**Background**

Operators of outdoor high-voltage switchyards send people round every day to read gauges and look for hot joints. They want a wheeled inspection robot that does this round by itself, in all weathers, with a daylight camera and a thermal imager on a head that it can aim.

**Goals**

- Aim both cameras all round, from 25° below level to 80° above, and reach any new aim within 5 s.
- Leave 1.5 kg in hand on the head for other optics.
- Find its way by fixed structures up to 50 m off, with no track in the ground.
- Drive at 1 m/s or more, for 5 h on a charge.
- Climb a 20° slope, and stand on it with the power gone.

**Constraints**

- 300 robots a year.
- At most 100 kg, 800 mm long, 650 mm wide and 1,100 mm high in any pose.
- Turn round in an aisle 1 m wide.
- Pass over stones 60 mm high between its wheels.
- IP55, −20 to +40 °C.
- One emergency stop button ends all powered motion without software. A robot with a dead battery can be towed away.
- The dock gives 44 V and 15 A, for 36 V lithium batteries, on two contacts 50 mm apart and 210 mm above the ground. The robot's own contacts may not stand out or be live on patrol.
- Two people service it without a hoist, and lift no more than 30 kg at once.
- The maker is a mid-sized builder of mobile machines. It has machining, sheet metal, welding, assembly and electronics test in house, and regular suppliers of castings, mouldings, extrusions, formed plastics, rubber, coatings, circuit boards and drive components.

## Design

**What an aisle of one metre does to the steering**

Steered wheels are the first thought, since they don't scrub. With a 364 mm wheelbase and 35° of lock, the robot turns about a point 520 mm off its centreline, and its far corner sweeps a circle over 1.8 m across. The aisle rules that out. Four fixed wheels, each driven by itself, turn the robot on the spot. Its corners at 237 and 340 mm from the middle then sweep 829 mm.

The price is scrub. At 100 kg each wheel carries 245 N. With friction of 0.8, half a wheelbase of 182 mm, half a track of 218 mm and a 140 mm wheel radius, a turn asks 245 × 0.8 × 182/218 × 0.14 = 23 N m per wheel. The 20° slope asks only 100 × 9.81 × sin 20° × 0.14 / 4 = 12 N m. So the turn sizes the drive.

**Four gear motors in one dry keel**

A 200 W motor at 3,000 rpm gives 0.64 N m. Through a 40:1 planetary reducer at 90% this is 23 N m, with 45 N m for short peaks. At 75 rpm a 280 mm tyre runs 1.1 m/s. Each motor has a spring brake of 0.5 N m, or 20 N m at the wheel, so four hold 80 N m against the 47 N m that the slope asks.

Reducer, motor, brake and encoder are 142 mm long in line. Opposite units end 8 mm apart, so they fill the middle of the robot. Hung under an open plate, each would need its own stone guard. A welded keel of 3 mm 5052 sheet, 140 mm wide, shelters their inner halves, and a case on its flank covers the rest of each. The battery is 208 mm wide and can't go in there, so it stands above, on the chassis plate. That raises the centre of mass.

Milled 6061 cases carry the reducers. Their screws run into tie bars that cross the keel, so most of the bending from the wheels passes from side to side and not through thin sheet.

Skidding would ruin a reducer's own bearings. Each axle therefore runs in two 6204 bearings, 37 mm apart between centres. Wheel load and side force put 371 + 742 N = 1.1 kN on the outer one, whose static rating is about 6.5 kN. There is no suspension; pneumatic tyres at 1 bar do the springing.

**A plastic shell that carries neither head nor scanner**

The shell is ASA, vacuum formed. At 300 a year one hollow tool serves, where an injection mould of this size would stand idle most of the time. Forming asks for 3° of draft and 12 mm edge radii.

Standing the head on it would be simpler, but ASA moves. Over the 250 mm between head and scanner it grows 0.7 mm more than aluminium for 40 K of sun. So both stand on an 8 mm aluminium deck on four posts, and pass through openings with 1 mm of play. Sponge, squeezed from 6 to 4 mm, seals the gap.

The other panels are 5052 sheet, laser cut and folded, which needs no tools of their own. A bead of sealant closes the hull's joints after it is bolted up.

**A head that stays where it points**

The camera axis lies 154 mm above the tilt axis. The tilting parts are about 6.5 kg, plus 1.5 kg in reserve. Even with all of it at camera height, the worst pose asks 8 × 9.81 × 0.154 = 12.1 N m.

A stepper with a plain gear train of 108:1 could lift that. With the power off, though, 12.1/108 = 0.11 N m would reach the motor and the camera would sink, unless a brake is added. A worm with a lead angle of 3.6° holds by friction. It wastes more than half the power, which matters little at these speeds. Belt 36:20, worm 60:1 and 42% efficiency turn 0.33 N m into about 15 N m; we rate the tilt at 13 N m and 30°/s.

Pan has the same stage, rated at 8 N m and 60°/s. On a 20° slope the head's overhang asks 12.1 × sin 20° = 4.1 N m. Its two 6907 bearings stand 30 mm apart, so that moment of 12.1 N m loads each with 400 N.

The scanner's hood stands in the way of the view ahead. With the tilt axis at 710 mm it would cut into the zoom camera's picture from about 16° below level at full zoom, and at 25° hide the target. The lower edge of the 52 mm lens looks out 128 mm above the tilt axis. At 25° its line of sight would come down to 710 + 128/cos 25° − 395 × tan 25° = 667 mm at the hood's front edge, which is 731 mm high. That is 64 mm too low, so the head's base has a hollow foot that lifts the tilt axis by 70 mm, to 780 mm. A waist keeps the foot's extra mass to about 0.5 kg.

Head body and camera box are sawn from their own 6063 profiles, with screw bosses in the section. Covers, lids and the platform are milled 6061. Four M5 threads in the platform's front face, 142 mm apart across and 14 mm in height, are the seat for other optics; screws keep them clean until then.

**Seeing the way, and meeting the dock**

A bought laser scanner with 80 m reach over 190° stands at the front of the deck, with a sheet hood over it. Seven ultrasonic sensors watch the ground near both ends.

Fixed charging contacts would stand out at the tail. Copper blades on a rail, pushed 80 mm by an electric rod, stay inside the outline until the robot docks. Diodes keep them dead. The battery takes 50 Ah / 15 A = 3.3 h or more to fill.

**Power, stop and leads**

The battery holds 36 V × 50 Ah = 1,800 Wh, or 360 W for 5 h. Electronics, brakes and the scanner's defroster take about 200 W. Rolling on gravel takes 100 × 9.81 × 0.05 × 1.1 = 54 W at the wheels, before turns and slopes.

The stop button opens both channels of a safety relay. This cuts all eight drives and closes the brakes. A key with its own small battery lifts the brakes for towing by an M8 eye.

An 18-way slip ring feeds the endless pan. At the tilt, sleeved cores coil twice round the hollow shaft. Outside, the 6 mm video lead hangs in a loop that bends to about 23 mm radius at the upper stop. That is tight: under 4 diameters, where moving leads usually ask for 7 or more. The loop must grow, or the lead be of a kind rated for such bends, and then it needs a flex test.

**Building and opening it**

The keel is welded first; drives and wheels follow. Then come the chassis plate, wings, bands, skirts and sill, and only then the long bead of sealant round the bay. Electronics go in from above. The head is built on a bench and bolted to the deck with the scanner, and the whole top is lowered onto the posts.

A rear door opens on fuses, contactor and battery plug. A belly cover opens on motor plugs and charging blades. It lies only 77 mm above the ground, and the robot is too heavy to lift, so a ramp with an open middle is still to be designed. A new battery means lifting off the top, because the battery lies under the deck.

**Check against the brief**

- Volume: the processes suit 300 a year, but the shop hours are still to be worked out; the pieces need one forming mould, two profile dies, formers for the spun rims and caps, cutting dies and drilling jigs.
- Mass under 100 kg: to be tested. The budget is 80 kg, but the pieces add up to nearer 89 kg.
- Size: met. 692 mm long, 724 mm with the contacts out; 548 mm wide; 1,051 mm high with the camera about 41° up.
- Aisle of 1 m: met, 829 mm. At 100 kg the turn takes all of the drive's rated 23 N m, with the 45 N m peak in hand.
- Speed: met, 1.1 m/s.
- Slope: met for brakes; the climb on gravel is to be tested. Tipping under hard braking downhill is to be tested; we expect the rear wheels to lift from about 28 N m per wheel, of which the head's taller foot has cost about 1 N m. The brakes stay below that with about 20 N m, and the drivers brake no harder. But their 45 N m peak could tip the robot backward on the way up, so the drivers are set to limit thrust to the rated 23 N m per wheel, and the peak is kept for turns on the spot. The limit can't be much lower, since a climb asks well over the average 12 N m of the lower wheels, which carry most of the weight.
- Stones of 60 mm: met, 72 mm under the belly drain. Only the earthing strap trails, on purpose.
- Five hours, IP55 and −20 to +40 °C: to be tested. The fan filters are only splash-proof, so they first need a jet-proof mat or a hood. What the battery loses in the cold has to be taken off its 1,800 Wh. The battery can charge down to −25 °C.
- Aim: met for range, time and the view straight ahead. Pan is endless, tilt −30 to +90°; half a turn takes 3 s, and 105° of tilt 3.5 s, plus starting and stopping. Straight ahead and 25° below level, the zoom camera's lens looks over the scanner's hood with 6 mm to spare, and the thermal imager's 38 mm lens looks past the hood's side with as much. At wide angle the hood still fills the foot of the picture, from about 7° under its middle, but the target stays in view.
- Reserve of 1.5 kg: met for weight, 12.1 of 13 N m, with little left over for wind and cold grease; tilting against these is to be tested. Added optics sit on the platform's front, under the camera box, and so nearer the tilt axis than the camera. The room there is about 60 mm high, and straight ahead the scanner's hood comes into their view from about 16° below level.
- Finding its way at 50 m: not yet shown. The scanner's rated reach is 80 m, but less on dull surfaces, so its data for dark steel at 50 m must be checked; how well the robot steers by it is to be tested.
- Stop and towing: met by the circuit for all eight drives; the enclosed fans run on. The buyer must say whether they may; if not, they go behind the relay too. The brakes' own battery, 24 V × 1.5 Ah = 36 Wh, lifts four brakes of 6 W for 1.5 h. The pull needed to tow the robot against its reducers is to be tested.
- Dock: met for spacing, 50 mm. The blades stand at 209.5 mm on unloaded tyres, and lower once these squash; the sag must be measured, and the buyer asked what height the dock accepts.
- Lifts under 30 kg: to be tested; the top is estimated at 23.5 kg, and the battery is 17 kg.

One more weak spot: the camera's tail clears the status lamp by over 50 mm, but passes the antenna by only about 12 mm and the scanner hood by 13 mm. A bent antenna would be hit, so it must move outward or be shortened before release.

design.py (build123d, millimetres) builds the pieces and their assembly, and ends with product, the parts list, where each made piece names the folder of its shop programs. Part 1 of 5:

FILE: design.py
"""Wheeled substation inspection robot: skid-steered base, laser scanner, pan-tilt head with zoom and thermal cameras."""

import functools
import math

from build123d import *


# The robot faces -y. Sizes named _X, _Y, _Z are measured from its centre plane, its middle and the floor.

# Threads and fits
PITCH = {2: 0.4, 3: 0.5, 4: 0.7, 5: 0.8, 6: 1, 8: 1.25, 12: 1.5}
CLEAR = {2: 2.4, 3: 3.4, 4: 4.5, 5: 5.5, 6: 6.6, 8: 9}
COUNTERBORE = {3: 6.5, 4: 8, 5: 10, 6: 11}
CLINCH = {4: (5.4, 7.9, 2), 5: (6.4, 8.7, 2), 6: (8.7, 11, 4)}  # hole, body and height of a self-clinching nut
PANEL_HOLE, BULKHEAD_HOLE = 22.3, 16.5  # for 22 mm panel devices, and for M16 fittings
PLAY = 0.04  # taken off a spigot or shaft that slides into its seat
GRIP = 0.02  # taken off the seat of a bearing or pin that is pressed in
TIGHT_FIT = 0.01  # k6, added to a ground journal
SLIP_FIT = 0.01  # g6 or H7; only one ring of each bearing is pressed, the other slides home
SPIGOT_PLAY = 0.2  # round the spigots of tie bars and posts
LEAD_IN = -0.5  # bevel of bores and shaft ends
CLIP_T, CLIP_W, CLIP_REACH = 1.2, 10, 8  # band and width of a nylon P-clip, and from the side of its cable to its screw

# Wheels
TYRE_D, TYRE_W, TREAD_BLOCKS = 280, 90, 48
AXLE_Y, AXLE_Z, WHEEL_X = 182, TYRE_D / 2, 218
RIM_D, RIM_W, RIM_FLANGE_D, RIM_T, RIM_R = 165, 62, 186, 3, 3  # 6.5 inch split rim
RIM_JOINT_X, RIM_PCD = 232, 130
VALVE_X, VALVE_HOLE, PUMP_HOLE, PUMP_R = 205, 9, 20, 64  # a pump reaches the bent valve through the wheel
HUB_PCD, HUB_PILOT, HUB_FLANGE_D, HUB_FLANGE_T, HUB_END_X = 80, 40, 100, 9, 238
CAP_D, CAP_T, CAP_END_X = 62, 1.5, 262

# Wheel drives
CASE_W, CASE_END_X, CASE_WALL, CASE_BORE, CASE_PITCH, CASE_SINK = 90, 158, 12, 82, 70, 43
REDUCER_D, REDUCER_L, REDUCER_PCD, REDUCER_PILOT, REDUCER_BORE = 80, 54, 70, 40, 17
MOTOR_D, MOTOR_L, BRAKE_D, BRAKE_L, ENCODER_D, ENCODER_L = 76, 46, 56, 29, 36, 13
MOTOR_SOCKET, MOTOR_SOCKET_R, MOTOR_PLUG, PLUG_THREAD = (7, 20, 19), 36, (18, 36), (15, 6)  # the socket passes the hole in the keel
HOUSING_D, HOUSING_L, HOUSING_FLANGE_D, HOUSING_FLANGE_T, HOUSING_PCD = 58, 60, 88, 10, 76
SPIGOT_D, SPIGOT_L, FLANGE_RING, FLANGE_GROOVE = 52, 3, (54, 2), (54, 59.4, 1.5)
SPIGOT_RELIEF = 0.3  # the housing's spigot ends short of the floor of its seat, so that only the flange bears
WHEEL_BEARING, WHEEL_SEAL, BEARING_SPAN = (20, 47, 14), (30, 47, 7), 51  # 6204
AXLE_START_X, AXLE_END_X, AXLE_COLLAR, AXLE_WASHER = 124, 259, 26, (13, 30, 6)
DRIVE_KEY, DRIVE_KEY_X, HUB_KEY, HUB_KEY_X = (5, 20), 137, (6, 20), 225
TIE_BAR_D, TIE_SPIGOT, TIE_SEAT = 14, (10, 7), (10 + SPIGOT_PLAY, 5)  # the spigots pass through the keel's walls and locate the drive cases

# Keel and frame
SHEET, SHEET_R, PANEL, PANEL_R = 3, 4, 2, 2
GASKET, FOAM_T, SHIM_D = 1, 1.5, {3: 6, 4: 8, 6: 12}  # shims hold a gasket's gap, in which its EPDM sponge is squeezed by a third
KEEL_X, KEEL_Y, KEEL_Z, KEEL_H, FLARE_R, FLARE_X, KEEL_HOLE = 70, 290, 84, 158, 52, 130, 78
KEEL_RIM_Y, KEEL_WINDOW, KEEL_GAP = 298, (232, 524), 4  # 6 mm sponge lies in the gap, and stays squeezed where welding leaves the rim 1 mm out
BELLY, BELLY_OPENING, BELLY_SCREW_X, BELLY_SCREW_YS = (124, 304), (86, 264), 53, (-142, -71, 0, 71, 142)  # service cover under the keel
KEEL_DRAIN_D, KEEL_DRAIN_AT = 12, (30, 272)  # at each end of the keel's floor
EARTH_Y, EARTH_STUD_AT, DECK_EARTH_AT = 275, (-112, 250), (-50, 185)  # the screw in the right flank has a twin at the tail, and studs inside
TOW_Z, DRAG_AT, DRAG_STRAP, DRAG_TRAIL = 140, (-40, 105), (25, 3), 45  # towing eye and earthing strap on the tail plate
FRAME_X, FRAME_SCREW_X, FRAME_SCREW_YS, FRAME_END_SCREW = 163, 146, (-260, -130, 0, 130, 260), (70, 278)
PLATE_T, PLATE_Y, WAY_D, WAY_AT = 5, 316, 32, (60, 204)
WING_FOOT_X, WING_X, WING_Y = 133, 269, 333
SENSOR_WAY_D, SENSOR_WAY_Y, SENSOR_WAY_Z = 10, 270, 304
POST_D, POST_X, POST_Y, POST_SPIGOT = 22, 100, 180, (14, 5)  # they locate the deck, and stop the battery fore and aft
DECK_X, DECK_Y, DECK_T, DECK_GAP, SPONGE_T, DECK_WAY = 125, 205, 8, 4, 6, 35
COLLAR_D, COLLAR_FLANGE_D, COLLAR_FLANGE_T = 20, 30, 1.5

# Fairing and shell
BODY_X, BODY_Y, CORNER_X, CORNER_Y = 274, 340, 237, 238  # the plan is an octagon
SEAM_Z, SEAM_GAP, TOP_Z, SHOULDER_Z = 333, 4, 522, 450
SILL_W, SEAL_W, SEAL_INSET = 26, 8, 1
SKIRT_Z, ARCH_R, SKIRT_FLANGE, SKIRT_SCREW_X, SKIRT_SCREW_YS = 178, 158, 26, 257, (-215, 0, 215)
BAND_Z, BAND_Y, BAND_FOOT_Y, BAND_LIP_Y = 247, 320, 294, 312
BAND_FOOT_SCREW, BAND_LIP_SCREW = (FRAME_SCREW_X, 305), (215, 323)
SONAR_XS = (-180, -85, 85, 180)
REAR_SONAR_XS = (-180, 0, 180)  # they watch the way back to the dock
FAN, FAN_X, CAMERA_FAN = (60, 25, 50), 122, (40, 10, 32)  # side, depth, hole pitch
FILTER_T, BEAD, BEAD_LAP = 5, 10, 3
DUCT_X, DUCT_YS, DUCT_H, DUCT_FOOT, DUCT_PLAY = 88, (-228, 308), 76, 20, 1  # from the inlet fan along the battery
DUCT_FOOT_END_Y = 282  # short of the fan, so that the duct lifts out
DUCT_SCREW_X, DUCT_SCREW_YS, DUCT_WAY_D, DUCT_WAY_AT = 100, (-210, 212, 266), 12, (132, 245)
SERVICE_X = 54  # charging socket and main switch on the rear band
SHELL_T, SHELL_R = 4, 12
SHELL_DRAFT = 3  # upright walls
CREASE_X, TOP_X, TOP_SIDE_X = 222, 172, 268  # where the corner facets begin and end
TOP_FRONT_Y, TOP_SIDE_FRONT_Y, TOP_REAR_Y, TOP_SIDE_REAR_Y = -213, -100, 270, 160
GUTTER_D, GUTTER_DEPTH, GUTTER_X = 6, 2, 224
TAB_AT, TAB_W, TAB_H, TAB_SCREW_H = 42, 26, 26, 14  # along the corner facet, and above the shell's rim
TAB_INSET, BUSH_HOLE, BUSH_LIP, SLEEVE = 12, 8, 1.5, (4.2, 5.5)  # rubber bushes give the shell's corners 1 mm each way
DOOR, DOOR_OPENING, DOOR_H, DOOR_SCREW_XS, DOOR_SCREW_Y = (232, 84), (200, 56), 62, (-108, -36, 36, 108), 35  # in the tail
DOOR_GAP, DOOR_FOAM_T = 2, 3
INSERT = (5, 4)  # hole and length of an M4 brass insert
ANTENNA_X, ANTENNA_KNUCKLE, ANTENNA_H = -130, 14, 240
BEACON_AT, BEACON_D, BEACON_H = (-74, 124), 36, 42
STOP_X, RELEASE_X = 60, 130  # stop button and brake release on the rear slope

# Scanner
SCANNER_W, SCANNER_BACK_Y, SCANNER_AXIS_Y, SCANNER_Z, SCANNER_H = 155, -202, -252, 582, 143
SCANNER_CHIN_H, OPTICS_D, SCANNER_SCREWS = 58, 142, (110, 90)
HOOD_X, HOOD_T, HOOD_R, HOOD_SIDE, HOOD_TOP_Z, HOOD_FOOT, HOOD_D = 83, 5, 7.5, 35, 731, 42, 146
GUSSET_X, GUSSET_H, GUSSET_R, GUSSET_TIP = 65, 70, 70, 5
PEDESTAL_X, PEDESTAL_Y, PEDESTAL_Z = 70, -258, 501
SHOE, SHOE_Y, SHOE_SCREW_XS = (120, 22), -180, (-45, 0, 45)
SCANNER_WAY_XS, SCANNER_WAY_Y, SCANNER_WAY_D, SCANNER_SOCKET_Y, SCANNER_LEAD = (-30, 30), -236, 25.5, -228, 4.5  # supply and Ethernet

# Battery and electronics
BATTERY, STRAP_W, STRAP_Y, STRAP_X, STRAP_STUD_X = (208, 336, 160), 50, 130, 131, 119
PAD, PAD_X, PAD_GAP = (40, 40, 3), 78, 2  # foam under the straps, squeezed by a third
BUFFER, BUFFER_X, TRAY, TRAY_T, EAR, EAR_T = 15, 88, (300, 330), 8, 10, 2.5
# A boxed unit is given by its length, width, height, sockets and cooling fins.
DRIVER, DRIVER_AT = (110, 62, 32, 5, 9), (211, 80)
COMPUTER, COMPUTER_AT = (130, 120, 52, 6, 12), (0, -95)
SWITCH, SWITCH_AT, RADIO, RADIO_AT = (80, 44, 26, 5, 0), (124, -70), (80, 44, 22, 3, 0), (-124, -70)
RESERVE, RESERVE_AT = (84, 72, 36, 2, 0), (92, 72)  # the brake release's own battery
CONVERTER, CONVERTER_AT = (90, 56, 34, 2, 8), (0, -278)  # its base lies on the chassis plate, which takes its 20 W at about 1 K/W
IMU, IMU_AT = (44, 40, 24, 1, 0), (0, -194)
CONTACTOR, CONTACTOR_AT, FUSE, FUSE_AT = (46, 44, 56, 4, 0), (22, 246), (50, 24, 28, 4, 0), (-56, 240)
DIODE, DIODE_AT = (40, 18, 16, 3, 0), (0, 202)
SAFETY_RELAY, SAFETY_RELAY_AT = (99, 22.5, 114, 3, 0), (-119, 0)
BOARD_T, BOARD_LIFT = 1.6, 5
POWER_BOARD, POWER_BOARD_HOLES, POWER_BOARD_AT = (160, 90), [(x, y) for x in (-75, 0, 75) for y in (-40, 40)], (-60, 72)
HEAD_BOARD, HEAD_BOARD_HOLES = (92, 44), [(x, y) for x in (-42, 42) for y in (-18, 18)]
PLUG_H = 11.5  # from a board's underside to the top of its plugs
POWER_PLUGS = {"supply": (72, 0), "video in": (-73, 0), "video out": (-64, 0),
               "charger": (62, 37), "motors": (48, 37), "brakes": (36, 37), "stop": (17, 37), "coil": (-10, 37), "lamp": (-23, 37), "fans": (-36, 37),
               "head": (-50, 37), "head bus": (-62, 37),
               "frame": (62, -37), "bus": (48, -37), "computer": (34, -37), "scanner": (22, -37), "network": (10, -37), "reserve": (-10, -37),
               "sonar": (-26, -37), "rear sonar": (-48, -37)}
HEAD_PLUGS = {"cameras": (-30, 17), "pan motor": (-16.5, 17), "tilt motor": (-5.5, 17), "pan encoder": (5.5, 17), "tilt encoder": (16.5, 17),
              "slip ring": (29, 17), "bus": (41.5, 0), "video in": (-42, -3), "video out": (-35.5, -2)}

# Charging contacts
CHARGE_STROKE, CARRIER_Y, CARRIER = 80, 110, (70, 36, 24)
RAIL_L, RAIL_Y, RAIL_SCREWS, CARRIAGE_H, CARRIAGE_HOLES = 135, 152.5, (-12.5, 12.5, 37.5, 62.5), 13, (20, 15)
BLADE, BLADE_X, BLADE_SCREW_PITCH, BLADE_WIPE = (16, 230, 5), 25, 24, (0.15, 2)  # wipe: grip and thickness of the seal's lips
BLADE_TAIL, LUG_Y, LUG_T, LUG_L = 36, -28, 1, 22
CHARGE_LEAD, CHARGE_LOOP_Y, CHARGE_CLIP_AT = 4, 10, (72, 110)  # each lead rolls in a loop between its lug and a clip under the chassis plate
ROD_DROP, ACTUATOR_L, ACTUATOR_END_Y, ACTUATOR_HOLES, FOOT_T = 24, 150, 78, (40, 120), 3.5

# Head: x along the tilt axis, y the way the cameras look
PAN_Y, PAN_POSE, TILT_Z, TILT_POSE, TILT_RANGE = 70, -58, 780, 12, (-30, 90)
BASE_D, BASE_SPIGOT, BASE_PCD, BASE_FLOOR_Z, BASE_BORE, SEAM_HEAD_Z, NECK_D = 128, 106, 84, 604, 112, 645, 119
BASE_FOOT = (68, 70, 82, 21)  # bore and depth of its hollow, its waist, and the top of its flange
DRAIN_ANGLE, DRAIN_H, DRAIN_D, DRAIN_PCD = 213, 6, 26, 136  # three slots at floor level
SPINDLE_D, SPINDLE_Z, SPINDLE_BORE, SPINDLE_PCD, SLIP_RING_PCD = 50, 601, 13, 30, 19
PAN_BEARING, PAN_SEAL, PAN_BEARING_ZS = (35, 55, 10), (40, 55, 7), (626, 656)  # 6907
PAN_HUB_D, PAN_HUB_Z, PAN_FLANGE_Z, PAN_TOP_D, PAN_TOP_Z, PAN_PCD = 68, 614, 652, 100, 670, 112
HEAD_Z, HEAD_R, HEAD_X, HEAD_WALL, HEAD_FLOOR, HEAD_CORNER = 660, 63, 60, 5, 9, 6
FOOT_RING, FOOT_GROOVE, FOOT_LEAD_IN = (96, 2), (96.8, 3.5, 2.7), 1  # O-ring on the hub's spigot; root, height and width of its groove
BOSS_D, BOSS_R, BOSS_DROP, DOWEL_DROP, DOWEL = 12, 55, 106, 65, (4, 12)
COVER_T, COVER_EDGE, COVER_BOSS_D, COVER_BOSS_T = 12, 5, 50, 5
TILT_BEARING, TILT_SEAL, SHAFT_BORE, SHAFT_WINDOW = (20, 37, 9), (20, 35, 7), 10.5, (8, 20)  # 6904
CAMERA_LEAD, LOOP_CLIP_AT = 6, (40, -76)  # the video lead's loop is clipped to the back of the body
COIL_LEAD, COIL_R, COIL_TURNS, COIL_XS, COIL_CLIP_ANGLE = 3, 27, 2, (-16, -48), 30  # inside, the cores of both leads coil round the tilt shaft
END_PLAY = 0.2  # at the tilt's idle bearing and the wheels' outer ones, so that closing up doesn't load the balls
HATCH, HATCH_OPENING, HATCH_DROP, HATCH_SCREW_XS, HATCH_SCREW_Y = (116, 74), (96, 50), 48, (-50, 0, 50), 31  # in the body's front
LEG_X, LEG_T, LEG_R, LEG_KEY = 80, 12, 40, (4, 10)
SLIT_W, SLIT_END, CLAMP_AT, CLAMP_SEAT, CLAMP_THREAD = 3, -28, 19, 14, 18  # each leg is a slit clamp, which its key only clocks
STOP_PIN, STOP_PIN_R, STOP_PIN_PROUD, OVERRUN = (6, 14), 32, 6, 1  # hard stops, a degree beyond the working range
PLATFORM_YS, PLATFORM_Z, PLATFORM_H, PLATFORM_WALL, PLATFORM_TOP = (-65, 48), 112, 30, 12, 6
LEG_SCREW_YS, CAMERA_SCREWS, CAMERA_SCREW_Y = (-48, -8, 32), (78, 60), -8
SEAT_SCREWS = (142, 14)  # in the platform's front, for other optics

# Worm stage, the same for pan and tilt: z along the driven shaft from the mounting face, x toward the worm
MODULE, TEETH, WORM_D, BACKLASH = 1, 60, 16, 0.05
WORM_X, WORM_Z, WORM_L = (MODULE * TEETH + WORM_D) / 2, 18, 22
LEAD = math.pi * MODULE
SEAT_D, SEAT_ZS, WHEEL_W, WHEEL_BOSS, WHEEL_KEY, RING_D, RING_T = 25, (4, 34), 10, 38, (5, 16), 40, 7
WORM_BEARING, WORM_BEARING_Y, WORM_END_Y = (10, 22, 6), 22, 48  # 7900, angular contact, face to face
WORM_SHIM = (16, 22, 0.3)  # under the circlip, picked from 0.1 to 0.5 to take up the worm's end play
WORM_LIP_D, WORM_CLIP_D = 19, 23
BRACKET_Y, BRACKET_GAP, BRACKET_X, BRACKET_BASE, BRACKET_H, BRACKET_PLATE = 31, 21, 25, 8, 31, 4
BRACKET_SCREWS, BRACKET_SINK = [(40, -14), (40, 14)], 5.5  # the backlash is set in the play of their holes
READER_SCREWS = [(-10, -41), (10, -41)]
STEPPER_W, STEPPER_L, STEPPER_PITCH, STEPPER_PILOT = 42, 48, 31, 22  # NEMA 17
BELT_CENTRES, BELT_TAKE_UP, PULLEY_Y = 35.6, 1.6, 32  # GT2 belt, 128 long; the motor slides in slots to tighten it
MOTOR_PULLEY, WORM_PULLEY = (5, 12.2, 16), (8, 22.4, 26)  # bore, teeth and flanges of GT2 pulleys with 20 and 36 teeth

# Camera housings, from the tilt axis
BOX_W, BOX_H, BOX_L, BOX_WALL, BOX_FLOOR, BOX_TOP_R, BOX_FOOT_R, LID_T, LID_EDGE = 132, 84, 274, 3, 5, 26, 12, 12, 3
PORTS, PORT_D = [(-57, 9), (57, 9), (-53, 71), (53, 71)], 11  # screw ports
LENS_Z, WINDOW_D, WINDOW_T, WIPER_AT, WIPER_PARK, WIPER_SWEEP, WIPER_SCREW_PITCH = 42, 64, 3, (45, 30), 205, 75, 17
WIPER_RING, WIPER_RING_SEAT, FILM_T = (4, 1.5), (6.5, 2), 0.3
WIPER_BLADE, WIPER_LEAF, WIPER_PRESS = (18, 70, 4), (6, 0.4), 0.3  # from, to and height; width and thickness
GLANDS, ELBOWS, ELBOW_TURNS = [(-44, -90), (46, -82)], [(-4, -112), (46, -112)], (150, 140)
ELBOW_R, ELBOW_BEND, ELBOW_NECK, ELBOW_CAP = 20, 45, 4, 15  # they turn both 6 mm leads aside, so that these pass the body at full tilt
VENT_AT = (-46, -122)
SLED, SLED_Y, ZOOM, ZOOM_Y, ZOOM_SCREWS, ZOOM_SINK = (98, 190), 25, (56, 128, 66), 70, (36, 70), 3.4
SHIELD_YS, SHIELD_T, SHIELD_LIFT, SHIELD_TOP_X, SHIELD_X, SHIELD_DROP, SHIELD_R = (-154, 176), 1.5, 8, 59, 72, 37, 20
SHIELD_SCREWS = (52, 200)
MIC, MIC_AT = (10, 32, 40), (-72, 30)
MIC_RING, MIC_GROOVE = (8, 1.5), (7.6, 11.8, 1.15)
POD_X, POD_Z, POD_D, POD_BORE, POD_YS, POD_CAP_T, POD_PCD = 108, 154, 62, 50, (-66, 108), 6, 56
SHADE_L, GERMANIUM = 16, (46, 2)
SADDLE_XS, SADDLE_L, SADDLE_H, SADDLE_Y, SADDLE_PITCH = (76, 122), 40, 17, 10, 24
CORE_STANDOFF, CORE_PITCH, POD_GLAND_DROP = 30, 26, 11

# Sizes that follow from those above
KEEL_TOP_Z = KEEL_Z + KEEL_H + SHEET
PLATE_Z = KEEL_TOP_Z + KEEL_GAP
FLOOR_Z = PLATE_Z + PLATE_T
SHELF_Z, SILL_Z = SEAM_Z - PANEL, SEAM_Z + SHEET
RIM_Z = SILL_Z + SEAM_GAP
DECK_Z = TOP_Z - SHELL_T - DECK_GAP
STRAP_Z = FLOOR_Z + BATTERY[2] + PAD_GAP + PANEL
TRAY_Z = STRAP_Z + BUFFER + TRAY_T
BLADE_Z = PLATE_Z - CARRIAGE_H - CARRIER[2] - BLADE[2] / 2
REDUCER_X = CASE_END_X - CASE_WALL
INNER_BEARING_X = CASE_END_X - SPIGOT_L
HUB_X = INNER_BEARING_X + BEARING_SPAN
COVER_X = HEAD_X + GASKET
TILT_STOPS = (TILT_RANGE[0] - OVERRUN, TILT_RANGE[1] + OVERRUN)
RING_Z = WORM_Z + WHEEL_W / 2
STEPPER_Z = WORM_Z + BELT_CENTRES
LEAN = math.tan(math.radians(SHELL_DRAFT))
SHOULDER_Y = BODY_Y - LEAN * (SHOULDER_Z - RIM_Z)

UP = (Align.CENTER, Align.CENTER, Align.MIN)
DOWN = (Align.CENTER, Align.CENTER, Align.MAX)
FLIP = Rot(180, 0, 0)
SIDES = (-1, 1)
QUARTERS = [(a, b) for b in SIDES for a in SIDES]


# Sketches, patterns and holes that many pieces share

def outline(points):
    """A face through (x, y) corners. A third number rounds that corner; a negative one bevels it."""
    corners, runs, edges = [Vector(*p[:2]) for p in points], [], []
    for k, (point, at) in enumerate(zip(points, corners)):
        back, on = (corners[k - 1] - at).normalized(), (corners[(k + 1) % len(corners)] - at).normalized()
        size, half = (*point, 0)[2], math.radians(back.get_angle(on)) / 2
        cut = size / math.tan(half) if size > 0 else -size
        crown = at + (back + on).normalized() * (size / math.sin(half) - size) if size > 0 else None
        runs.append((at + back * cut, crown, at + on * cut))
    for k, (start, crown, end) in enumerate(runs):
        if (start - runs[k - 1][2]).length > 1e-6:
            edges.append(Edge.make_line(runs[k - 1][2], start))
        if (end - start).length > 1e-6:
            edges.append(Edge.make_line(start, end) if crown is None else Edge.make_three_point_arc(start, crown, end))
    face = Face(Wire(edges))
    return face if face.normal_at().Z > 0 else -face


def both_sides(points):
    """The corners of a right half, followed by their mirror images."""
    return [*points, *[(-p[0], *p[1:]) for p in reversed(points) if p[0]]]


def turned(*points):
    """The half section of a round piece, from (diameter, z) corners."""
    return Plane.XZ * outline([(p[0] / 2, *p[1:]) for p in points])


def bent(points, thickness, radius):
    """The section of a bent sheet that lies to the left of a line. A third number is that bend's own inside radius."""
    line, near, far = [Vector(*p[:2]) for p in points], [], []
    lefts = [Vector(0, 0, 1).cross(b - a).normalized() for a, b in zip(line, line[1:])]
    for point, at, a, b in zip(points, line, [lefts[0], *lefts], [*lefts, lefts[-1]]):
        across, turn, r = at + (a + b) * (thickness / (1 + a.dot(b))), a.cross(b).Z, (*point, radius)[2]
        radii = (0, 0) if abs(turn) < 1e-9 else (r + thickness, r) if turn > 0 else (r, r + thickness)
        near.append((at.X, at.Y, radii[0]))
        far.append((across.X, across.Y, radii[1]))
    return outline(near + far[::-1])


def rounded(sketch, radius):
    """The same opening with a radius in every corner."""
    return Face(sketch.face().outer_wire().offset_2d(-radius).offset_2d(radius))


def grid(across, along, x=0, y=0):
    """The four corners of a hole pattern."""
    return [(x + a * across / 2, y + b * along / 2) for a, b in QUARTERS]


def circle_of(diameter, count, start=0):
    """Points spaced evenly on a pitch circle."""
    angles = [math.radians(start + 360 * k / count) for k in range(count)]
    return [(diameter / 2 * math.cos(a), diameter / 2 * math.sin(a)) for a in angles]


def spots(points, z=0, face=Location()):
    """A place at each point, at height z over a face."""
    return [face * Pos(x, y, z) for x, y in points]


def under(points, z=0, face=Location()):
    """The same places, looking down."""
    return [place * FLIP for place in spots(points, z, face)]


def drill(places, diameter, depth):
    with Locations(*places):
        Cylinder(diameter / 2, depth, align=DOWN, mode=Mode.SUBTRACT)


def tap(places, size, depth):
    """Blind threads, drilled three pitches deeper."""
    drill(places, size, depth)
    drill(places, size - PITCH[size], depth + 3 * PITCH[size])


def counterbore(places, size, sink, depth):
    drill(places, CLEAR[size], depth)
    drill(places, COUNTERBORE[size], sink)


def key_seat(radius, z, key):
    """The place of a parallel key on the +x side of a shaft: its underside, sunk by 0.6 of its height."""
    return Location(Plane((radius - 0.6 * key[0], 0, z), x_dir=(0, 0, 1), z_dir=(1, 0, 0)))


def slot(place, width, length, depth):
    with BuildSketch(Plane(place)) as sketch:
        SlotOverall(length, width)
    return sketch.sketch, depth


def keyway_reach(bore, key):
    """From the axis to the floor of a hub's keyway."""
    return bore / 2 + 0.4 * key[0] + 0.3


def keyway(bore, key, z0, z1):
    with Locations((0, 0, z0)):
        Box(keyway_reach(bore, key), key[0], z1 - z0, align=(Align.MIN, Align.CENTER, Align.MIN), mode=Mode.SUBTRACT)


def ear_holes(size):
    return [(side * (size[0] + EAR) / 2, 0) for side in SIDES]


def unit_holes(places):
    """Where the screws of boxed units stand, from (place, size) pairs."""
    return [spot for place, size in places for spot in spots(ear_holes(size), 0, place)]


def facet(sx, sy, z):
    """The upright plane of a corner facet, from its edge on the flank: z outward, y up."""
    along = Vector(sx * (CORNER_X - BODY_X), sy * (BODY_Y - CORNER_Y), 0).normalized()
    out = Vector(sx * abs(along.Y), sy * abs(along.X), 0)
    return Location(Plane((sx * BODY_X, sy * CORNER_Y, z), x_dir=Vector(0, 0, 1).cross(out), z_dir=out))


def tab_place(sx, sy, z):
    """Where a screw holds the shell's corner, on its outer face; z is the height of the rim."""
    return facet(sx, sy, z) * Pos(sx * sy * TAB_AT, 0) * Rot(-SHELL_DRAFT, 0, 0) * Pos(0, TAB_SCREW_H)


BAND_H = SEAM_Z - BAND_Z
BAND_FACE = Pos(0, -(BODY_Y + BAND_Y) / 2, BAND_H / 2) * Rot(90 + math.degrees(math.atan((BODY_Y - BAND_Y) / BAND_H)), 0, 0)
REAR_SLOPE = math.degrees(math.atan((TOP_Z - SHOULDER_Z) / (SHOULDER_Y - TOP_REAR_Y)))
STOP_PLACE, RELEASE_PLACE, ANTENNA_PLACE = (Pos(x, (SHOULDER_Y + TOP_REAR_Y) / 2, (SHOULDER_Z + TOP_Z) / 2 - RIM_Z) * Rot(-REAR_SLOPE, 0, 0)
                                            for x in (STOP_X, RELEASE_X, ANTENNA_X))
BONNET_FALL = (TOP_Z - SHOULDER_Z) / (SHOULDER_Y + TOP_FRONT_Y)
SCANNER_WAYS = [Pos(x, SCANNER_WAY_Y, TOP_Z - RIM_Z - BONNET_FALL * (TOP_FRONT_Y - SCANNER_WAY_Y)) * Rot(math.degrees(math.atan(BONNET_FALL)), 0, 0)
                for x in SCANNER_WAY_XS]
DOOR_FACE = Location(Plane((0, BODY_Y - LEAN * DOOR_H, DOOR_H), x_dir=(-1, 0, 0), z_dir=(0, 1, LEAN)))
DOOR_HOLES = [(x, side * DOOR_SCREW_Y) for side in SIDES for x in DOOR_SCREW_XS]
CASE_HOLES = grid(CASE_PITCH, CASE_PITCH)
FRAME_HOLES = [(side * FRAME_SCREW_X, y) for side in SIDES for y in FRAME_SCREW_YS]
FRAME_END_HOLES = grid(2 * FRAME_END_SCREW[0], 2 * FRAME_END_SCREW[1])
BELLY_HOLES = [(side * BELLY_SCREW_X, y) for side in SIDES for y in BELLY_SCREW_YS]
STRAP_HOLES = grid(2 * STRAP_STUD_X, 2 * STRAP_Y)
EARTH_HOLES = [(EARTH_STUD_AT[0], side * EARTH_STUD_AT[1]) for side in SIDES]
CHARGE_CLIP_HOLES = [(side * (CHARGE_CLIP_AT[0] + CHARGE_LEAD / 2 + CLIP_REACH), CHARGE_CLIP_AT[1]) for side in SIDES]
DUCT_HOLES = [(DUCT_SCREW_X, y) for y in DUCT_SCREW_YS]
BAND_FOOT_HOLES = grid(2 * BAND_FOOT_SCREW[0], 2 * BAND_FOOT_SCREW[1])
POST_HOLES = grid(2 * POST_X, 2 * POST_Y)
WAYS = grid(2 * WAY_AT[0], 2 * WAY_AT[1])
RAIL_HOLES = [(0, RAIL_Y + y) for y in RAIL_SCREWS]
ACTUATOR_FEET = grid(*ACTUATOR_HOLES, y=ACTUATOR_END_Y - ACTUATOR_L / 2)
BLADE_HOLES = grid(2 * BLADE_X, BLADE_SCREW_PITCH)
SHOE_HOLES = [(x, SHOE_Y) for x in SHOE_SCREW_XS]
BASE_HOLES, HUB_SCREWS = circle_of(BASE_PCD, 4, 45), circle_of(PAN_PCD, 4, 45)
BUFFER_HOLES = grid(2 * BUFFER_X, 2 * STRAP_Y)
FLOOR_UNITS = [(Pos(*IMU_AT), IMU), (Pos(*CONTACTOR_AT), CONTACTOR), (Pos(*FUSE_AT), FUSE), (Pos(*DIODE_AT), DIODE), (Pos(*CONVERTER_AT), CONVERTER),
               (Pos(*SAFETY_RELAY_AT) * Rot(0, 0, 90), SAFETY_RELAY)]
TRAY_UNITS = [(Pos(*COMPUTER_AT), COMPUTER), (Pos(*SWITCH_AT) * Rot(0, 0, 90), SWITCH),
              (Pos(*RADIO_AT) * Rot(0, 0, 90), RADIO), (Pos(*RESERVE_AT), RESERVE)]
SHELF_UNITS = [(Pos(DRIVER_AT[0], side * DRIVER_AT[1]) * Rot(0, 0, 90), DRIVER) for side in SIDES]
SKIRT_HOLES, LIP_HOLES = [(SKIRT_SCREW_X, y) for y in SKIRT_SCREW_YS], [(BAND_LIP_SCREW[0], s * BAND_LIP_SCREW[1]) for s in SIDES]
SERVICE_HOLES = [(side * SERVICE_X, 0) for side in SIDES]
FAN_HOLES = [hole for side in SIDES for hole in grid(FAN[2], FAN[2], x=side * FAN_X)]
COVER_HOLES = [*[(x, s * BOSS_R) for x in (BOSS_DROP, 0) for s in SIDES], *circle_of(2 * BOSS_R, 6, 0)[2:5:2]]
DOWEL_HOLES = [(DOWEL_DROP, side * BOSS_R) for side in SIDES]
HATCH_HOLES = [(x, side * HATCH_SCREW_Y) for side in SIDES for x in HATCH_SCREW_XS]
CAMERA_HOLES = grid(*CAMERA_SCREWS, y=CAMERA_SCREW_Y)
ZOOM_HOLES = grid(*ZOOM_SCREWS, y=ZOOM_Y)
LEG_HOLES = [(y, PLATFORM_Z - PLATFORM_H / 2) for y in LEG_SCREW_YS]
WIPER_HOLES = [(WIPER_AT[0], WIPER_AT[1] + side * WIPER_SCREW_PITCH / 2) for side in SIDES]
SADDLE_FEET = [(LEG_X + LEG_T / 2, side * SADDLE_PITCH / 2) for side in SIDES]
POD_FEET = [(POD_X, side * SADDLE_PITCH / 2) for side in SIDES]
MIC_FACE = Location(Plane((BOX_W / 2, *MIC_AT), x_dir=(0, 1, 0), z_dir=(1, 0, 0)))
MIC_HOLES = [(0, -14), (0, 14)]


# Keel and frame

KEEL_SIDE = [(KEEL_X, 0), (KEEL_X, KEEL_H - SHEET, FLARE_R), (FLARE_X, KEEL_H - SHEET)]
EARTH_POINT = Pos(KEEL_X, EARTH_Y, AXLE_Z - KEEL_Z) * Rot(0, 90, 0)
TOW_POINT, DRAG_POINT = Pos(0, TOW_Z - KEEL_Z, SHEET), Pos(DRAG_AT[0], DRAG_AT[1] - KEEL_Z, SHEET)


def make_keel_half():
    """The keel is deeper than it is wide, so it is welded along its underside from two like halves."""
    with BuildPart() as keel:
        extrude(Plane.XZ * bent([(0, 0), *KEEL_SIDE], SHEET, SHEET_R), KEEL_Y, both=True)
        for y in (-AXLE_Y, AXLE_Y):
            flank = Pos(KEEL_X, y, AXLE_Z - KEEL_Z) * Rot(0, 90, 0)
            drill([flank], KEEL_HOLE, SHEET)
            drill(spots(CASE_HOLES, 0, flank), TIE_SEAT[0], SHEET)
        drill([EARTH_POINT], CLINCH[5][0], SHEET)
        with BuildSketch():
            RectangleRounded(*BELLY_OPENING, 10)
        extrude(amount=SHEET, mode=Mode.SUBTRACT)
        drill(under([(BELLY_SCREW_X, y) for y in BELLY_SCREW_YS]), CLINCH[4][0], SHEET)
        drill(under([KEEL_DRAIN_AT]), KEEL_DRAIN_D, SHEET)
    return keel.part


def keel_end():
    return outline(both_sides([(KEEL_X, 0, SHEET_R + SHEET), *KEEL_SIDE[1:], (FLARE_X, KEEL_H)]))


def make_nose_plate():
    with BuildPart() as plate:
        extrude(keel_end(), SHEET)
    return plate.part


def make_tail_plate():
    with BuildPart() as plate:
        extrude(keel_end(), SHEET)
        with BuildSketch():
            with Locations(*[(side * BLADE_X, BLADE_Z - KEEL_Z) for side in SIDES]):
                SlotOverall(BLADE[0] + 12, BLADE[2] + 9)  # air gap round the live blades
        extrude(amount=SHEET, mode=Mode.SUBTRACT)
        drill([TOW_POINT], CLEAR[8], SHEET)
        drill([DRAG_POINT], CLINCH[5][0], SHEET)
    return plate.part


def make_keel_rim():
    """One flat seat for the gasket all round. It lies clamped face down on the table while the keel is welded to it; its studs locate the hull."""
    with BuildPart() as rim:
        with BuildSketch():
            RectangleRounded(2 * FRAME_X, 2 * KEEL_RIM_Y, 5)
            RectangleRounded(*KEEL_WINDOW, 10, mode=Mode.SUBTRACT)
        extrude(amount=SHEET)
        drill(spots(FRAME_HOLES + FRAME_END_HOLES, SHEET), 6, SHEET)
    return rim.part


def make_belly_cover():
    """Behind it lie the motors' plugs, the screws of the charging blades, and their actuator."""
    with BuildPart() as cover:
        with BuildSketch():
            RectangleRounded(*BELLY, 9)
        extrude(amount=SHEET)
        drill(spots(BELLY_HOLES, SHEET), CLEAR[4], SHEET)
        drill([FLIP], KEEL_DRAIN_D, SHEET)
    return cover.part


def make_belly_gasket():
    return frame_gasket(BELLY, BELLY_OPENING, (9, 10), BELLY_HOLES, SHIM_D[4], SPONGE_T)


def make_blade_seal():
    with BuildPart() as seal:
        with BuildSketch():
            RectangleRounded(2 * BLADE_X + 50, 32, 5)
            with Locations(*[(side * BLADE_X, 0) for side in SIDES]):
                RectangleRounded(BLADE[0] - 2 * BLADE_WIPE[0], BLADE[2] - 2 * BLADE_WIPE[0], 0.3, mode=Mode.SUBTRACT)  # lips that wipe the blades
        extrude(amount=BLADE_WIPE[1])
    return seal.part


TIE_L = 2 * (KEEL_X - SHEET + TIE_SPIGOT[1])
TIE_ENDS, TIE_THREAD = [Pos(0, 0, TIE_L), FLIP], (6, 16)


def make_tie_bar():
    """Its shoulders set the keel's width for welding, and are welded to the walls."""
    spigot, step = TIE_SPIGOT
    with BuildPart() as bar:
        revolve(turned((0, 0), (spigot, 0, LEAD_IN), (spigot, step), (TIE_BAR_D, step), (TIE_BAR_D, TIE_L - step), (spigot, TIE_L - step),
                       (spigot, TIE_L, LEAD_IN), (0, TIE_L)))
        tap(TIE_ENDS, *TIE_THREAD)
    return bar.part


def make_lid_gasket():
    return frame_gasket((2 * FRAME_X, 2 * (KEEL_Y + SHEET)), KEEL_WINDOW, (5, 10), FRAME_HOLES + FRAME_END_HOLES, SHIM_D[6], SPONGE_T)


def make_chassis_plate():
    with BuildPart() as plate:
        with BuildSketch():
            RectangleRounded(2 * FRAME_X, 2 * PLATE_Y, 3)
        extrude(amount=PLATE_T)
        for holes, diameter in ((FRAME_HOLES + FRAME_END_HOLES, CLEAR[6]), (BAND_FOOT_HOLES, CLEAR[5]), (POST_HOLES, CLEAR[8]), (WAYS, WAY_D),
                                (RAIL_HOLES + ACTUATOR_FEET, 3), (DUCT_HOLES + CHARGE_CLIP_HOLES, 4), (EARTH_HOLES, 5), (STRAP_HOLES, 6)):
            drill(spots(holes, PLATE_T), diameter, PLATE_T)
        drill([Pos(0, 0, PLATE_T) * hole for hole in unit_holes(FLOOR_UNITS)], 4, PLATE_T)
    return plate.part


def make_wing():
    """The wheel well of one side: foot, wall and the shelf that carries drivers, skirt and sill."""
    top, bend = SHELF_Z - FLOOR_Z, SHEET_R + SHEET
    with BuildPart() as wing:
        extrude(Plane.XZ * bent([(WING_FOOT_X, 0), (FRAME_X, 0), (FRAME_X, top - SHEET), (WING_X, top - SHEET)], SHEET, SHEET_R), WING_Y, both=True)
        extrude(Plane.YZ * outline(both_sides([(PLATE_Y + 2, 0), (PLATE_Y + 2, bend), (WING_Y, top - bend), (WING_Y, top)])), WING_X, mode=Mode.INTERSECT)
        for end in SIDES:
            split(bisect_by=Plane(facet(1, end, top)).offset(-PANEL - 1), keep=Keep.BOTTOM)
            drill([Pos(FRAME_X, end * SENSOR_WAY_Y, SENSOR_WAY_Z - FLOOR_Z) * Rot(0, 90, 0)], SENSOR_WAY_D, SHEET)
        drill(spots([(FRAME_SCREW_X, y) for y in FRAME_SCREW_YS], SHEET), CLEAR[6], SHEET)
        drill(spots(BAND_FOOT_HOLES[1::2], SHEET), CLEAR[5], SHEET)
        drill(spots(SKIRT_HOLES, top), 5, SHEET)
        drill(spots(LIP_HOLES, top), CLINCH[5][0], SHEET)
        drill([Pos(0, 0, top) * hole for hole in unit_holes(SHELF_UNITS)], CLINCH[4][0], SHEET)
    return wing.part


def make_post():
    shoulder = DECK_Z - DECK_T - FLOOR_Z
    spigot, top = POST_SPIGOT[0], shoulder + POST_SPIGOT[1]
    with BuildPart() as post:
        revolve(turned((0, 0), (POST_D, 0, LEAD_IN), (POST_D, shoulder, LEAD_IN), (spigot, shoulder), (spigot, top, -1), (0, top)))
        tap([Pos(0, 0, top), FLIP], 8, 20)
    return post.part


def make_deck():
    with BuildPart() as deck:
        with BuildSketch():
            RectangleRounded(2 * DECK_X, 2 * DECK_Y, 10)
        extrude(amount=DECK_T)
        drill(spots(POST_HOLES, DECK_T), POST_SPIGOT[0] + SPIGOT_PLAY, DECK_T)
        drill(spots(BASE_HOLES, DECK_T, Pos(0, PAN_Y)), CLEAR[8], DECK_T)
        drill(spots([(0, PAN_Y), BEACON_AT], DECK_T), DECK_WAY, DECK_T)
        drill(spots(SHOE_HOLES, DECK_T), 6, DECK_T)
        drill(spots([DECK_EARTH_AT], DECK_T), 5, DECK_T)
    return deck.part


def make_deck_collar():
    """Holds the shell down on its gasket, and takes the deck screw's force past the plastic."""
    under_flange = TOP_Z - DECK_Z
    top, head = under_flange + COLLAR_FLANGE_T, 18
    with BuildPart() as collar:
        revolve(turned((CLEAR[8], 0), (COLLAR_D, 0, LEAD_IN), (COLLAR_D, under_flange), (COLLAR_FLANGE_D, under_flange), (COLLAR_FLANGE_D, top, LEAD_IN),
                       (head, top), (CLEAR[8], top - (head - CLEAR[8]) / 2)))
    return collar.part


ROOF_PLAY = 1  # lets the shell grow in the sun


def roof_openings():
    """What passes through the shell to stand on the deck."""
    with BuildSketch() as openings:
        with Locations((0, PAN_Y)):
            Circle(BASE_SPIGOT / 2 + ROOF_PLAY)
        with Locations(*POST_HOLES):
            Circle(COLLAR_D / 2 + ROOF_PLAY)
        with Locations((0, SHOE_Y)):
            RectangleRounded(SHOE[0] + 2 * ROOF_PLAY, SHOE[1] + 2 * ROOF_PLAY, 5 + ROOF_PLAY)
    return openings.sketch


def sponge_ring(spigot, outside):
    """Closed-cell sponge between deck and shell, squeezed by a third; it hugs what passes through it."""
    with BuildPart() as gasket:
        with BuildSketch():
            Circle(outside / 2)
            Circle(spigot / 2 - 0.5, mode=Mode.SUBTRACT)
        extrude(amount=SPONGE_T)
    return gasket.part


def make_base_gasket():
    return sponge_ring(BASE_SPIGOT, BASE_D)


def make_collar_gasket():
    return sponge_ring(COLLAR_D, COLLAR_FLANGE_D + 6)


def make_shoe_gasket():
    with BuildPart() as gasket:
        with BuildSketch():
            RectangleRounded(SHOE[0] + 18, SHOE[1] + 18, 14)
            RectangleRounded(SHOE[0] - 1, SHOE[1] - 1, 4.5, mode=Mode.SUBTRACT)
        extrude(amount=SPONGE_T)
    return gasket.part


# Fairing and shell

def make_skirt():
    """The flank under the seam, with both wheel arches and corner facets; z = 0 is the seam."""
    axle, low, hem, reach = AXLE_Z - SEAM_Z, SKIRT_Z - SEAM_Z, BAND_Z - SEAM_Z, CORNER_Y - 10
    facet_l = math.hypot(BODY_X - CORNER_X, BODY_Y - CORNER_Y)
    undercut = (BODY_Y - BAND_Y) * facet_l / (BODY_Y - CORNER_Y)
    with BuildPart() as skirt:
        extrude(bent([(CORNER_X, -BODY_Y), (BODY_X, -CORNER_Y), (BODY_X, CORNER_Y), (CORNER_X, BODY_Y)], PANEL, PANEL_R), low)
        with BuildSketch(Plane.YZ.offset(BODY_X)):
            with Locations((-AXLE_Y, axle), (AXLE_Y, axle)):
                Circle(ARCH_R)
            Rectangle(2 * CORNER_Y, 1000, mode=Mode.INTERSECT)
            Rectangle(2 * (reach + PANEL), 2 * (PANEL_R + PANEL + 1))
        extrude(amount=-2 * PANEL, mode=Mode.SUBTRACT)
        for end in SIDES:
            with BuildSketch(Plane(facet(1, end, 0))):
                with Locations((end * (AXLE_Y - CORNER_Y), axle)):
                    Circle(ARCH_R)
                add(outline([(end * u, z) for u, z in ((facet_l, 0), (facet_l - undercut, hem), (0, hem), (0, low), (facet_l + 5, low), (facet_l + 5, 0))]))
                with Locations((end * (facet_l - 1), 0)):
                    Rectangle(2 * facet_l, 1000, mode=Mode.INTERSECT)
            extrude(amount=2 * PANEL, both=True, mode=Mode.SUBTRACT)
        extrude(Plane.XZ * bent([(BODY_X, -10), (BODY_X, 0), (BODY_X - SKIRT_FLANGE, 0)], PANEL, PANEL_R), reach, both=True)
        drill(spots(SKIRT_HOLES), CLEAR[5], PANEL)
    return skirt.part


BAND_X = CORNER_X - PANEL - 1


def band_blank():
    """The undercut end panel between the skirts, with its foot and lip; z = 0 is its lower edge."""
    foot_x = BAND_X + (BODY_Y - BAND_Y) * (BODY_X - CORNER_X) / (BODY_Y - CORNER_Y)
    with BuildPart() as band:
        extrude(Plane.YZ * bent([(-BAND_LIP_Y, BAND_H), (-BODY_Y, BAND_H), (-BAND_Y, 0), (-BAND_FOOT_Y, 0)], PANEL, PANEL_R), BODY_X, both=True)
        extrude(Plane.XZ * outline(both_sides([(foot_x, 0), (BAND_X, BAND_H)])), BODY_Y, mode=Mode.INTERSECT)
        drill(spots(BAND_FOOT_HOLES[:2], PANEL), CLINCH[5][0], PANEL)
        drill(spots([(side * BAND_LIP_SCREW[0], -BAND_LIP_SCREW[1]) for side in SIDES], BAND_H), CLEAR[5], PANEL)
    return band.part


def make_front_band():
    with BuildPart() as band:
        add(band_blank())
        drill(spots([(x, 0) for x in SONAR_XS], 0, BAND_FACE), PANEL_HOLE, PANEL)
    return band.part


def make_rear_band():
    with BuildPart() as band:
        add(band_blank())
        drill(spots([*[(x, 0) for x in REAR_SONAR_XS], *SERVICE_HOLES], 0, BAND_FACE), PANEL_HOLE, PANEL)  # sensors, socket and main switch
        drill(spots(FAN_HOLES, 0, BAND_FACE), CLEAR[4], PANEL)
        with BuildSketch(Plane(BAND_FACE)):
            with Locations((-FAN_X, 0), (FAN_X, 0)):
                with GridLocations(0, 7, 1, 6):
                    SlotOverall(FAN[2], 4)  # fan grilles
        extrude(amount=-PANEL, mode=Mode.SUBTRACT)
    return band.part


def seam_plan(side_inset, facet_inset):
    """The octagon of the seam, drawn in from the outside."""
    with BuildSketch() as octagon:
        Rectangle(2 * (BODY_X - side_inset), 2 * (BODY_Y - side_inset))
        for sx, sy in QUARTERS:
            split(bisect_by=Plane(facet(sx, sy, 0)).offset(-facet_inset), keep=Keep.BOTTOM)
    return octagon.sketch


def make_sill():
    """A flat seat for the shell's seal all round, with a tab for each corner of the shell; z = 0 is its underside."""
    rim, root = RIM_Z - SEAM_Z, -SEAM_GAP
    relief = TAB_INSET - SHEET_R - 1
    with BuildPart() as sill:
        extrude(seam_plan(0, 0), SHEET)
        extrude(seam_plan(SILL_W, SILL_W), SHEET, mode=Mode.SUBTRACT)
        for sx, sy in QUARTERS:
            tab = facet(sx, sy, rim) * Pos(sx * sy * TAB_AT, 0) * Rot(0, -90, 0)
            extrude(tab * outline([(-SILL_W - 1, -rim), (-relief, -rim), (-relief, 0), (-SILL_W - 1, 0)]), TAB_W / 2 + SHEET, both=True, mode=Mode.SUBTRACT)
            extrude(tab * bent([(-2, root), (-TAB_INSET - LEAN * root, root), (-TAB_INSET - LEAN * TAB_H, TAB_H)], SHEET, SHEET_R), TAB_W / 2, both=True)
            drill([tab_place(sx, sy, rim) * Pos(0, 0, 1 - TAB_INSET)], CLINCH[4][0], SHEET + 2)
        drill([place for turn in (Rot(0, 0, 0), Rot(0, 0, 180)) for place in spots(SKIRT_HOLES + LIP_HOLES, SHEET, turn)], CLEAR[5], SHEET)
    return sill.part


def make_shell_seal():
    """A self-adhesive strip, laid round the sill and butted; the shell's rim squeezes it by a third."""
    with BuildPart() as seal:
        extrude(seam_plan(SEAL_INSET, SEAL_INSET), SPONGE_T)
        extrude(seam_plan(SEAL_INSET + SEAL_W, SEAL_INSET + SEAL_W), SPONGE_T, mode=Mode.SUBTRACT)
    return seal.part

def make_wall_bead():
    """One unbroken seam of sealant round the bay: along each wing's foot, across both ends of the floor, up the walls and out under the shelves.
    z = 0 is the bands' lower edge."""
    floor, shelf, bend = FLOOR_Z - BAND_Z, SHELF_Z - SHEET - BEAD_LAP - BAND_Z, PANEL_R + PANEL
    inner, outer, wedge = FRAME_X - SHEET - BEAD_LAP, FRAME_X + BEAD_LAP, SHEET_R + 1
    with BuildPart() as bead:
        extrude(Plane.YZ * outline([(-BODY_Y, BAND_H, bend), (-BAND_Y, 0, bend), (BEAD - BAND_Y, 0), (BEAD - BODY_Y, BAND_H)]), BAND_X, both=True)
        seam = [(outer, 0), (outer, shelf), (BAND_X, shelf), (BAND_X, BAND_H), (inner, BAND_H), (inner, floor + SHEET + BEAD_LAP)]
        extrude(Plane.XZ * outline(both_sides(seam)), BODY_Y, mode=Mode.INTERSECT)
        for side in SIDES:
            extrude(Plane.XZ * outline([(side * (FRAME_X - wedge), floor), (side * FRAME_X, floor), (side * FRAME_X, floor + wedge)]), PLATE_Y)
        add(band_blank(), mode=Mode.SUBTRACT)
        mirror(about=Plane.XZ)
        add([Pos(0, 0, floor) * Rot(0, 0, turn) * make_wing() for turn in (0, 180)], mode=Mode.SUBTRACT)
        add(Pos(0, 0, floor - PLATE_T) * make_chassis_plate(), mode=Mode.SUBTRACT)
    return bead.part


def make_corner_bead():
    """Sealant on a corner of the shelf, from the skirt's flange to the band's lip; the sill is bedded in it."""
    start = CORNER_Y - 10
    with BuildPart() as bead:
        extrude(seam_plan(PANEL, PANEL), PANEL / 2, both=True)
        extrude(seam_plan(20, 20), PANEL / 2, both=True, mode=Mode.SUBTRACT)
        extrude(outline([(BAND_X, start), (BODY_X, start), (BODY_X, BODY_Y), (BAND_X, BODY_Y)]), PANEL, both=True, mode=Mode.INTERSECT)
    return bead.part


def make_air_duct():
    """Roofs the way between battery and wing, so that the inlet's air comes out at the converter and must cross the whole bay to the outlet."""
    wall, post, end = FRAME_X - SHEET - DUCT_PLAY, POST_D / 2 + DUCT_PLAY, BATTERY[1] / 2
    section = bent([(wall, DUCT_H), (DUCT_X, DUCT_H), (DUCT_X, 0), (DUCT_X + DUCT_FOOT, 0)], PANEL, PANEL_R)
    with BuildPart() as duct:
        extrude(Plane.XZ.offset(-DUCT_YS[1]) * section, DUCT_YS[1] - DUCT_YS[0])
        with BuildSketch():
            Rectangle(BATTERY[0] + 2 * (PANEL + DUCT_PLAY + 1), 2 * end)
            with Locations((0, -POST_Y), (0, POST_Y)):
                RectangleRounded(2 * (POST_X + post), 2 * post, 3)
        extrude(amount=DUCT_H, mode=Mode.SUBTRACT)
        with BuildSketch(Pos(DUCT_X, DUCT_FOOT_END_Y)):
            Rectangle(DUCT_FOOT, DUCT_YS[1] - DUCT_FOOT_END_Y, align=Align.MIN)
        extrude(amount=2 * PANEL + PANEL_R, mode=Mode.SUBTRACT)
        drill(spots(DUCT_HOLES, PANEL), CLEAR[4], PANEL)
        drill(spots(DUCT_HOLES, DUCT_H), COUNTERBORE[4], PANEL)  # for the screws and their key
        drill(spots([DUCT_WAY_AT], DUCT_H), DUCT_WAY_D, PANEL)
    return duct.part


def gutters(side):
    """The centre lines of a rain groove: up the nose, then along the crease of the bonnet."""
    foot, knee = Vector(side * GUTTER_X, -BODY_Y, 0), Vector(side * CREASE_X, -SHOULDER_Y, SHOULDER_Z - RIM_Z)
    crown, lines = Vector(side * TOP_X, TOP_FRONT_Y, TOP_Z - RIM_Z), []
    for start, end in ((foot, knee), (knee, crown)):
        way = (end - start).normalized()
        lift = Vector(1, 0, 0).cross(way).normalized() * (GUTTER_D / 2 - GUTTER_DEPTH)
        lines.append((start + lift - way * 6, end + lift + way * 6))
    return lines


@functools.cache
def shell_body(inset):
    """The faceted body with rounded edges; z = 0 is the rim."""
    shoulder, top = SHOULDER_Z - RIM_Z, TOP_Z - RIM_Z
    faces = [Plane.XY.offset(top)]
    for side in SIDES:
        faces.append(Plane((side * BODY_X, 0, 0), z_dir=(side, 0, LEAN)))
    for end, top_y, side_y in ((-1, TOP_FRONT_Y, TOP_SIDE_FRONT_Y), (1, TOP_REAR_Y, TOP_SIDE_REAR_Y)):
        faces.append(Plane((0, end * BODY_Y, 0), z_dir=(0, end, LEAN)))
        faces.append(Plane((0, top_y, top), z_dir=(0, end * (top - shoulder), SHOULDER_Y - abs(top_y))))
        for side in SIDES:
            crease, flank = Vector(side * TOP_X, top_y, top), Vector(side * TOP_SIDE_X, side_y, top)
            faces.append(Plane(crease, z_dir=(flank - crease).cross(Vector(side * CREASE_X, end * SHOULDER_Y, shoulder) - crease) * (side * end)))
            faces.append(Plane(tab_place(side, end, 0)))
    with BuildPart() as body:
        with Locations((0, 0, -30)):
            Box(3 * BODY_X, 3 * BODY_Y, 2 * top, align=UP)
        for face in faces:
            split(bisect_by=face.offset(-SHELL_R), keep=Keep.BOTTOM)
        offset(amount=SHELL_R - inset, kind=Kind.ARC)
    return body.part


def make_shell():
    top = TOP_Z - RIM_Z
    with BuildPart() as shell:
        add(shell_body(0))
        add(shell_body(SHELL_T), mode=Mode.SUBTRACT)
        split(bisect_by=Plane.XY)
        split(bisect_by=Plane.XZ.offset(1 - BODY_Y))  # trimmed land at the tail
        for start, end in gutters(-1) + gutters(1):
            drill([Location(Plane(start, z_dir=start - end))], GUTTER_D, (end - start).length)
        extrude(Pos(0, 0, top) * roof_openings(), -SHELL_T, mode=Mode.SUBTRACT)
        drill([Pos(*BEACON_AT, top), STOP_PLACE, RELEASE_PLACE], PANEL_HOLE, SHELL_T)
        drill([ANTENNA_PLACE], BULKHEAD_HOLE, SHELL_T)
        drill(SCANNER_WAYS, SCANNER_WAY_D, SHELL_T)
        drill([tab_place(sx, sy, 0) for sx, sy in QUARTERS], BUSH_HOLE, SHELL_T)
        with BuildSketch(Plane.XZ.offset(-BODY_Y)):
            with Locations((0, DOOR_H)):
                RectangleRounded(*DOOR_OPENING, 10)
        extrude(amount=3 * SHELL_T, mode=Mode.SUBTRACT)
        drill(spots(DOOR_HOLES, 0, DOOR_FACE), INSERT[0], SHELL_T)
    return shell.part


def make_rear_door():
    """Behind it lie the fuses, the contactor and the battery's plug."""
    with BuildPart() as door:
        with BuildSketch():
            RectangleRounded(*DOOR, 7)
        extrude(amount=PANEL)
        drill(spots(DOOR_HOLES, PANEL), CLEAR[4], PANEL)
    return door.part


def frame_gasket(outside, opening, corners, holes, shim, thickness):
    with BuildPart() as gasket:
        with BuildSketch():
            RectangleRounded(*outside, corners[0])
            RectangleRounded(*opening, corners[1], mode=Mode.SUBTRACT)
        extrude(amount=thickness)
        drill(spots(holes, thickness), shim, thickness)
    return gasket.part


def make_door_gasket():
    return frame_gasket(DOOR, DOOR_OPENING, (7, 10), DOOR_HOLES, SHIM_D[4], DOOR_FOAM_T)


# Scanner mount; z = 0 is the top of the shell, y = 0 the scanner's back

SCANNER_HOLES = grid(*SCANNER_SCREWS, y=SCANNER_Z - TOP_Z + SCANNER_H / 2)


def make_scanner_hood():
    top, bend, nose = HOOD_TOP_Z - TOP_Z, HOOD_R + HOOD_T, SCANNER_AXIS_Y - SCANNER_BACK_Y - HOOD_D / 2
    half = HOOD_X - bend - 2
    with BuildPart() as hood:
        extrude(Plane.YZ * bent([(nose, top - HOOD_T), (0, top - HOOD_T), (0, 0), (HOOD_FOOT, 0)], HOOD_T, HOOD_R), half, both=True)
        extrude(outline(both_sides([(half, nose, half - 1), (half, HOOD_FOOT, 5)])), top, mode=Mode.INTERSECT)
        cheeks = both_sides([(HOOD_X, HOOD_T - HOOD_SIDE), (HOOD_X, HOOD_T)])
        extrude(Pos(0, 0, bend + 2) * bent(cheeks, HOOD_T, HOOD_R), top - 2 * bend - 4)
        drill(spots(SCANNER_HOLES, 0, Location(Plane.XZ)), CLEAR[6], HOOD_T)
        drill(spots(SHOE_HOLES, HOOD_T, Pos(0, -SCANNER_BACK_Y)), CLEAR[6], HOOD_T)
    return hood.part


def make_hood_gusset():
    """Sweeps from the hood's back down to its foot; the origin is the inside corner of the two."""
    reach, waist = HOOD_FOOT - HOOD_T - 1, 2 * GUSSET_TIP
    with BuildPart() as gusset:
        extrude(outline([(0, 0, HOOD_R), (reach, 0), (reach, GUSSET_TIP), (waist, GUSSET_H / 2 - GUSSET_TIP, GUSSET_R), (GUSSET_TIP, GUSSET_H), (0, GUSSET_H)]),
                HOOD_T)
    return gusset.part


def make_scanner_pedestal():
    front, top, low = PEDESTAL_Y - SCANNER_BACK_Y, SCANNER_Z - TOP_Z, PEDESTAL_Z - TOP_Z
    with BuildPart() as pedestal:
        extrude(Pos(0, 0, low) * bent(both_sides([(-PEDESTAL_X, 0), (-PEDESTAL_X, front)]), PANEL, 2 * PANEL_R), top - low)
        slope = [(front, low), (front + 7, low), (TOP_FRONT_Y - SCANNER_BACK_Y, 1), (0, 1), (0, top), (front, top)]
        extrude(Plane.YZ * outline(slope), PEDESTAL_X, both=True, mode=Mode.INTERSECT)
    return pedestal.part


def make_scanner_shoe():
    """Carries the hood on the deck, clear of the plastic shell."""
    with BuildPart() as shoe:
        with BuildSketch():
            RectangleRounded(*SHOE, 5)
        extrude(amount=TOP_Z - DECK_Z)
        drill(spots([(x, 0) for x in SHOE_SCREW_XS], TOP_Z - DECK_Z), CLEAR[6], TOP_Z - DECK_Z)
    return shoe.part


# Wheel drive; z runs outward along the axle

def make_drive_case():
    length, floor = CASE_END_X - KEEL_X, REDUCER_X - KEEL_X
    with BuildPart() as case:
        with BuildSketch():
            RectangleRounded(CASE_W, CASE_W, 4)
        extrude(amount=length)
        drill([FLIP], CASE_BORE, floor)
        drill([FLIP], REDUCER_PILOT, length)
        drill([Pos(0, 0, length)], SPIGOT_D, SPIGOT_L)
        counterbore(spots(CASE_HOLES, length), 6, CASE_SINK, length)
        drill(under(CASE_HOLES), *TIE_SEAT)
        counterbore(spots(circle_of(REDUCER_PCD, 4, 45), length), 5, 6, CASE_WALL)
        drill(spots(circle_of(HOUSING_PCD, 4), length), 6, CASE_WALL)
    return case.part
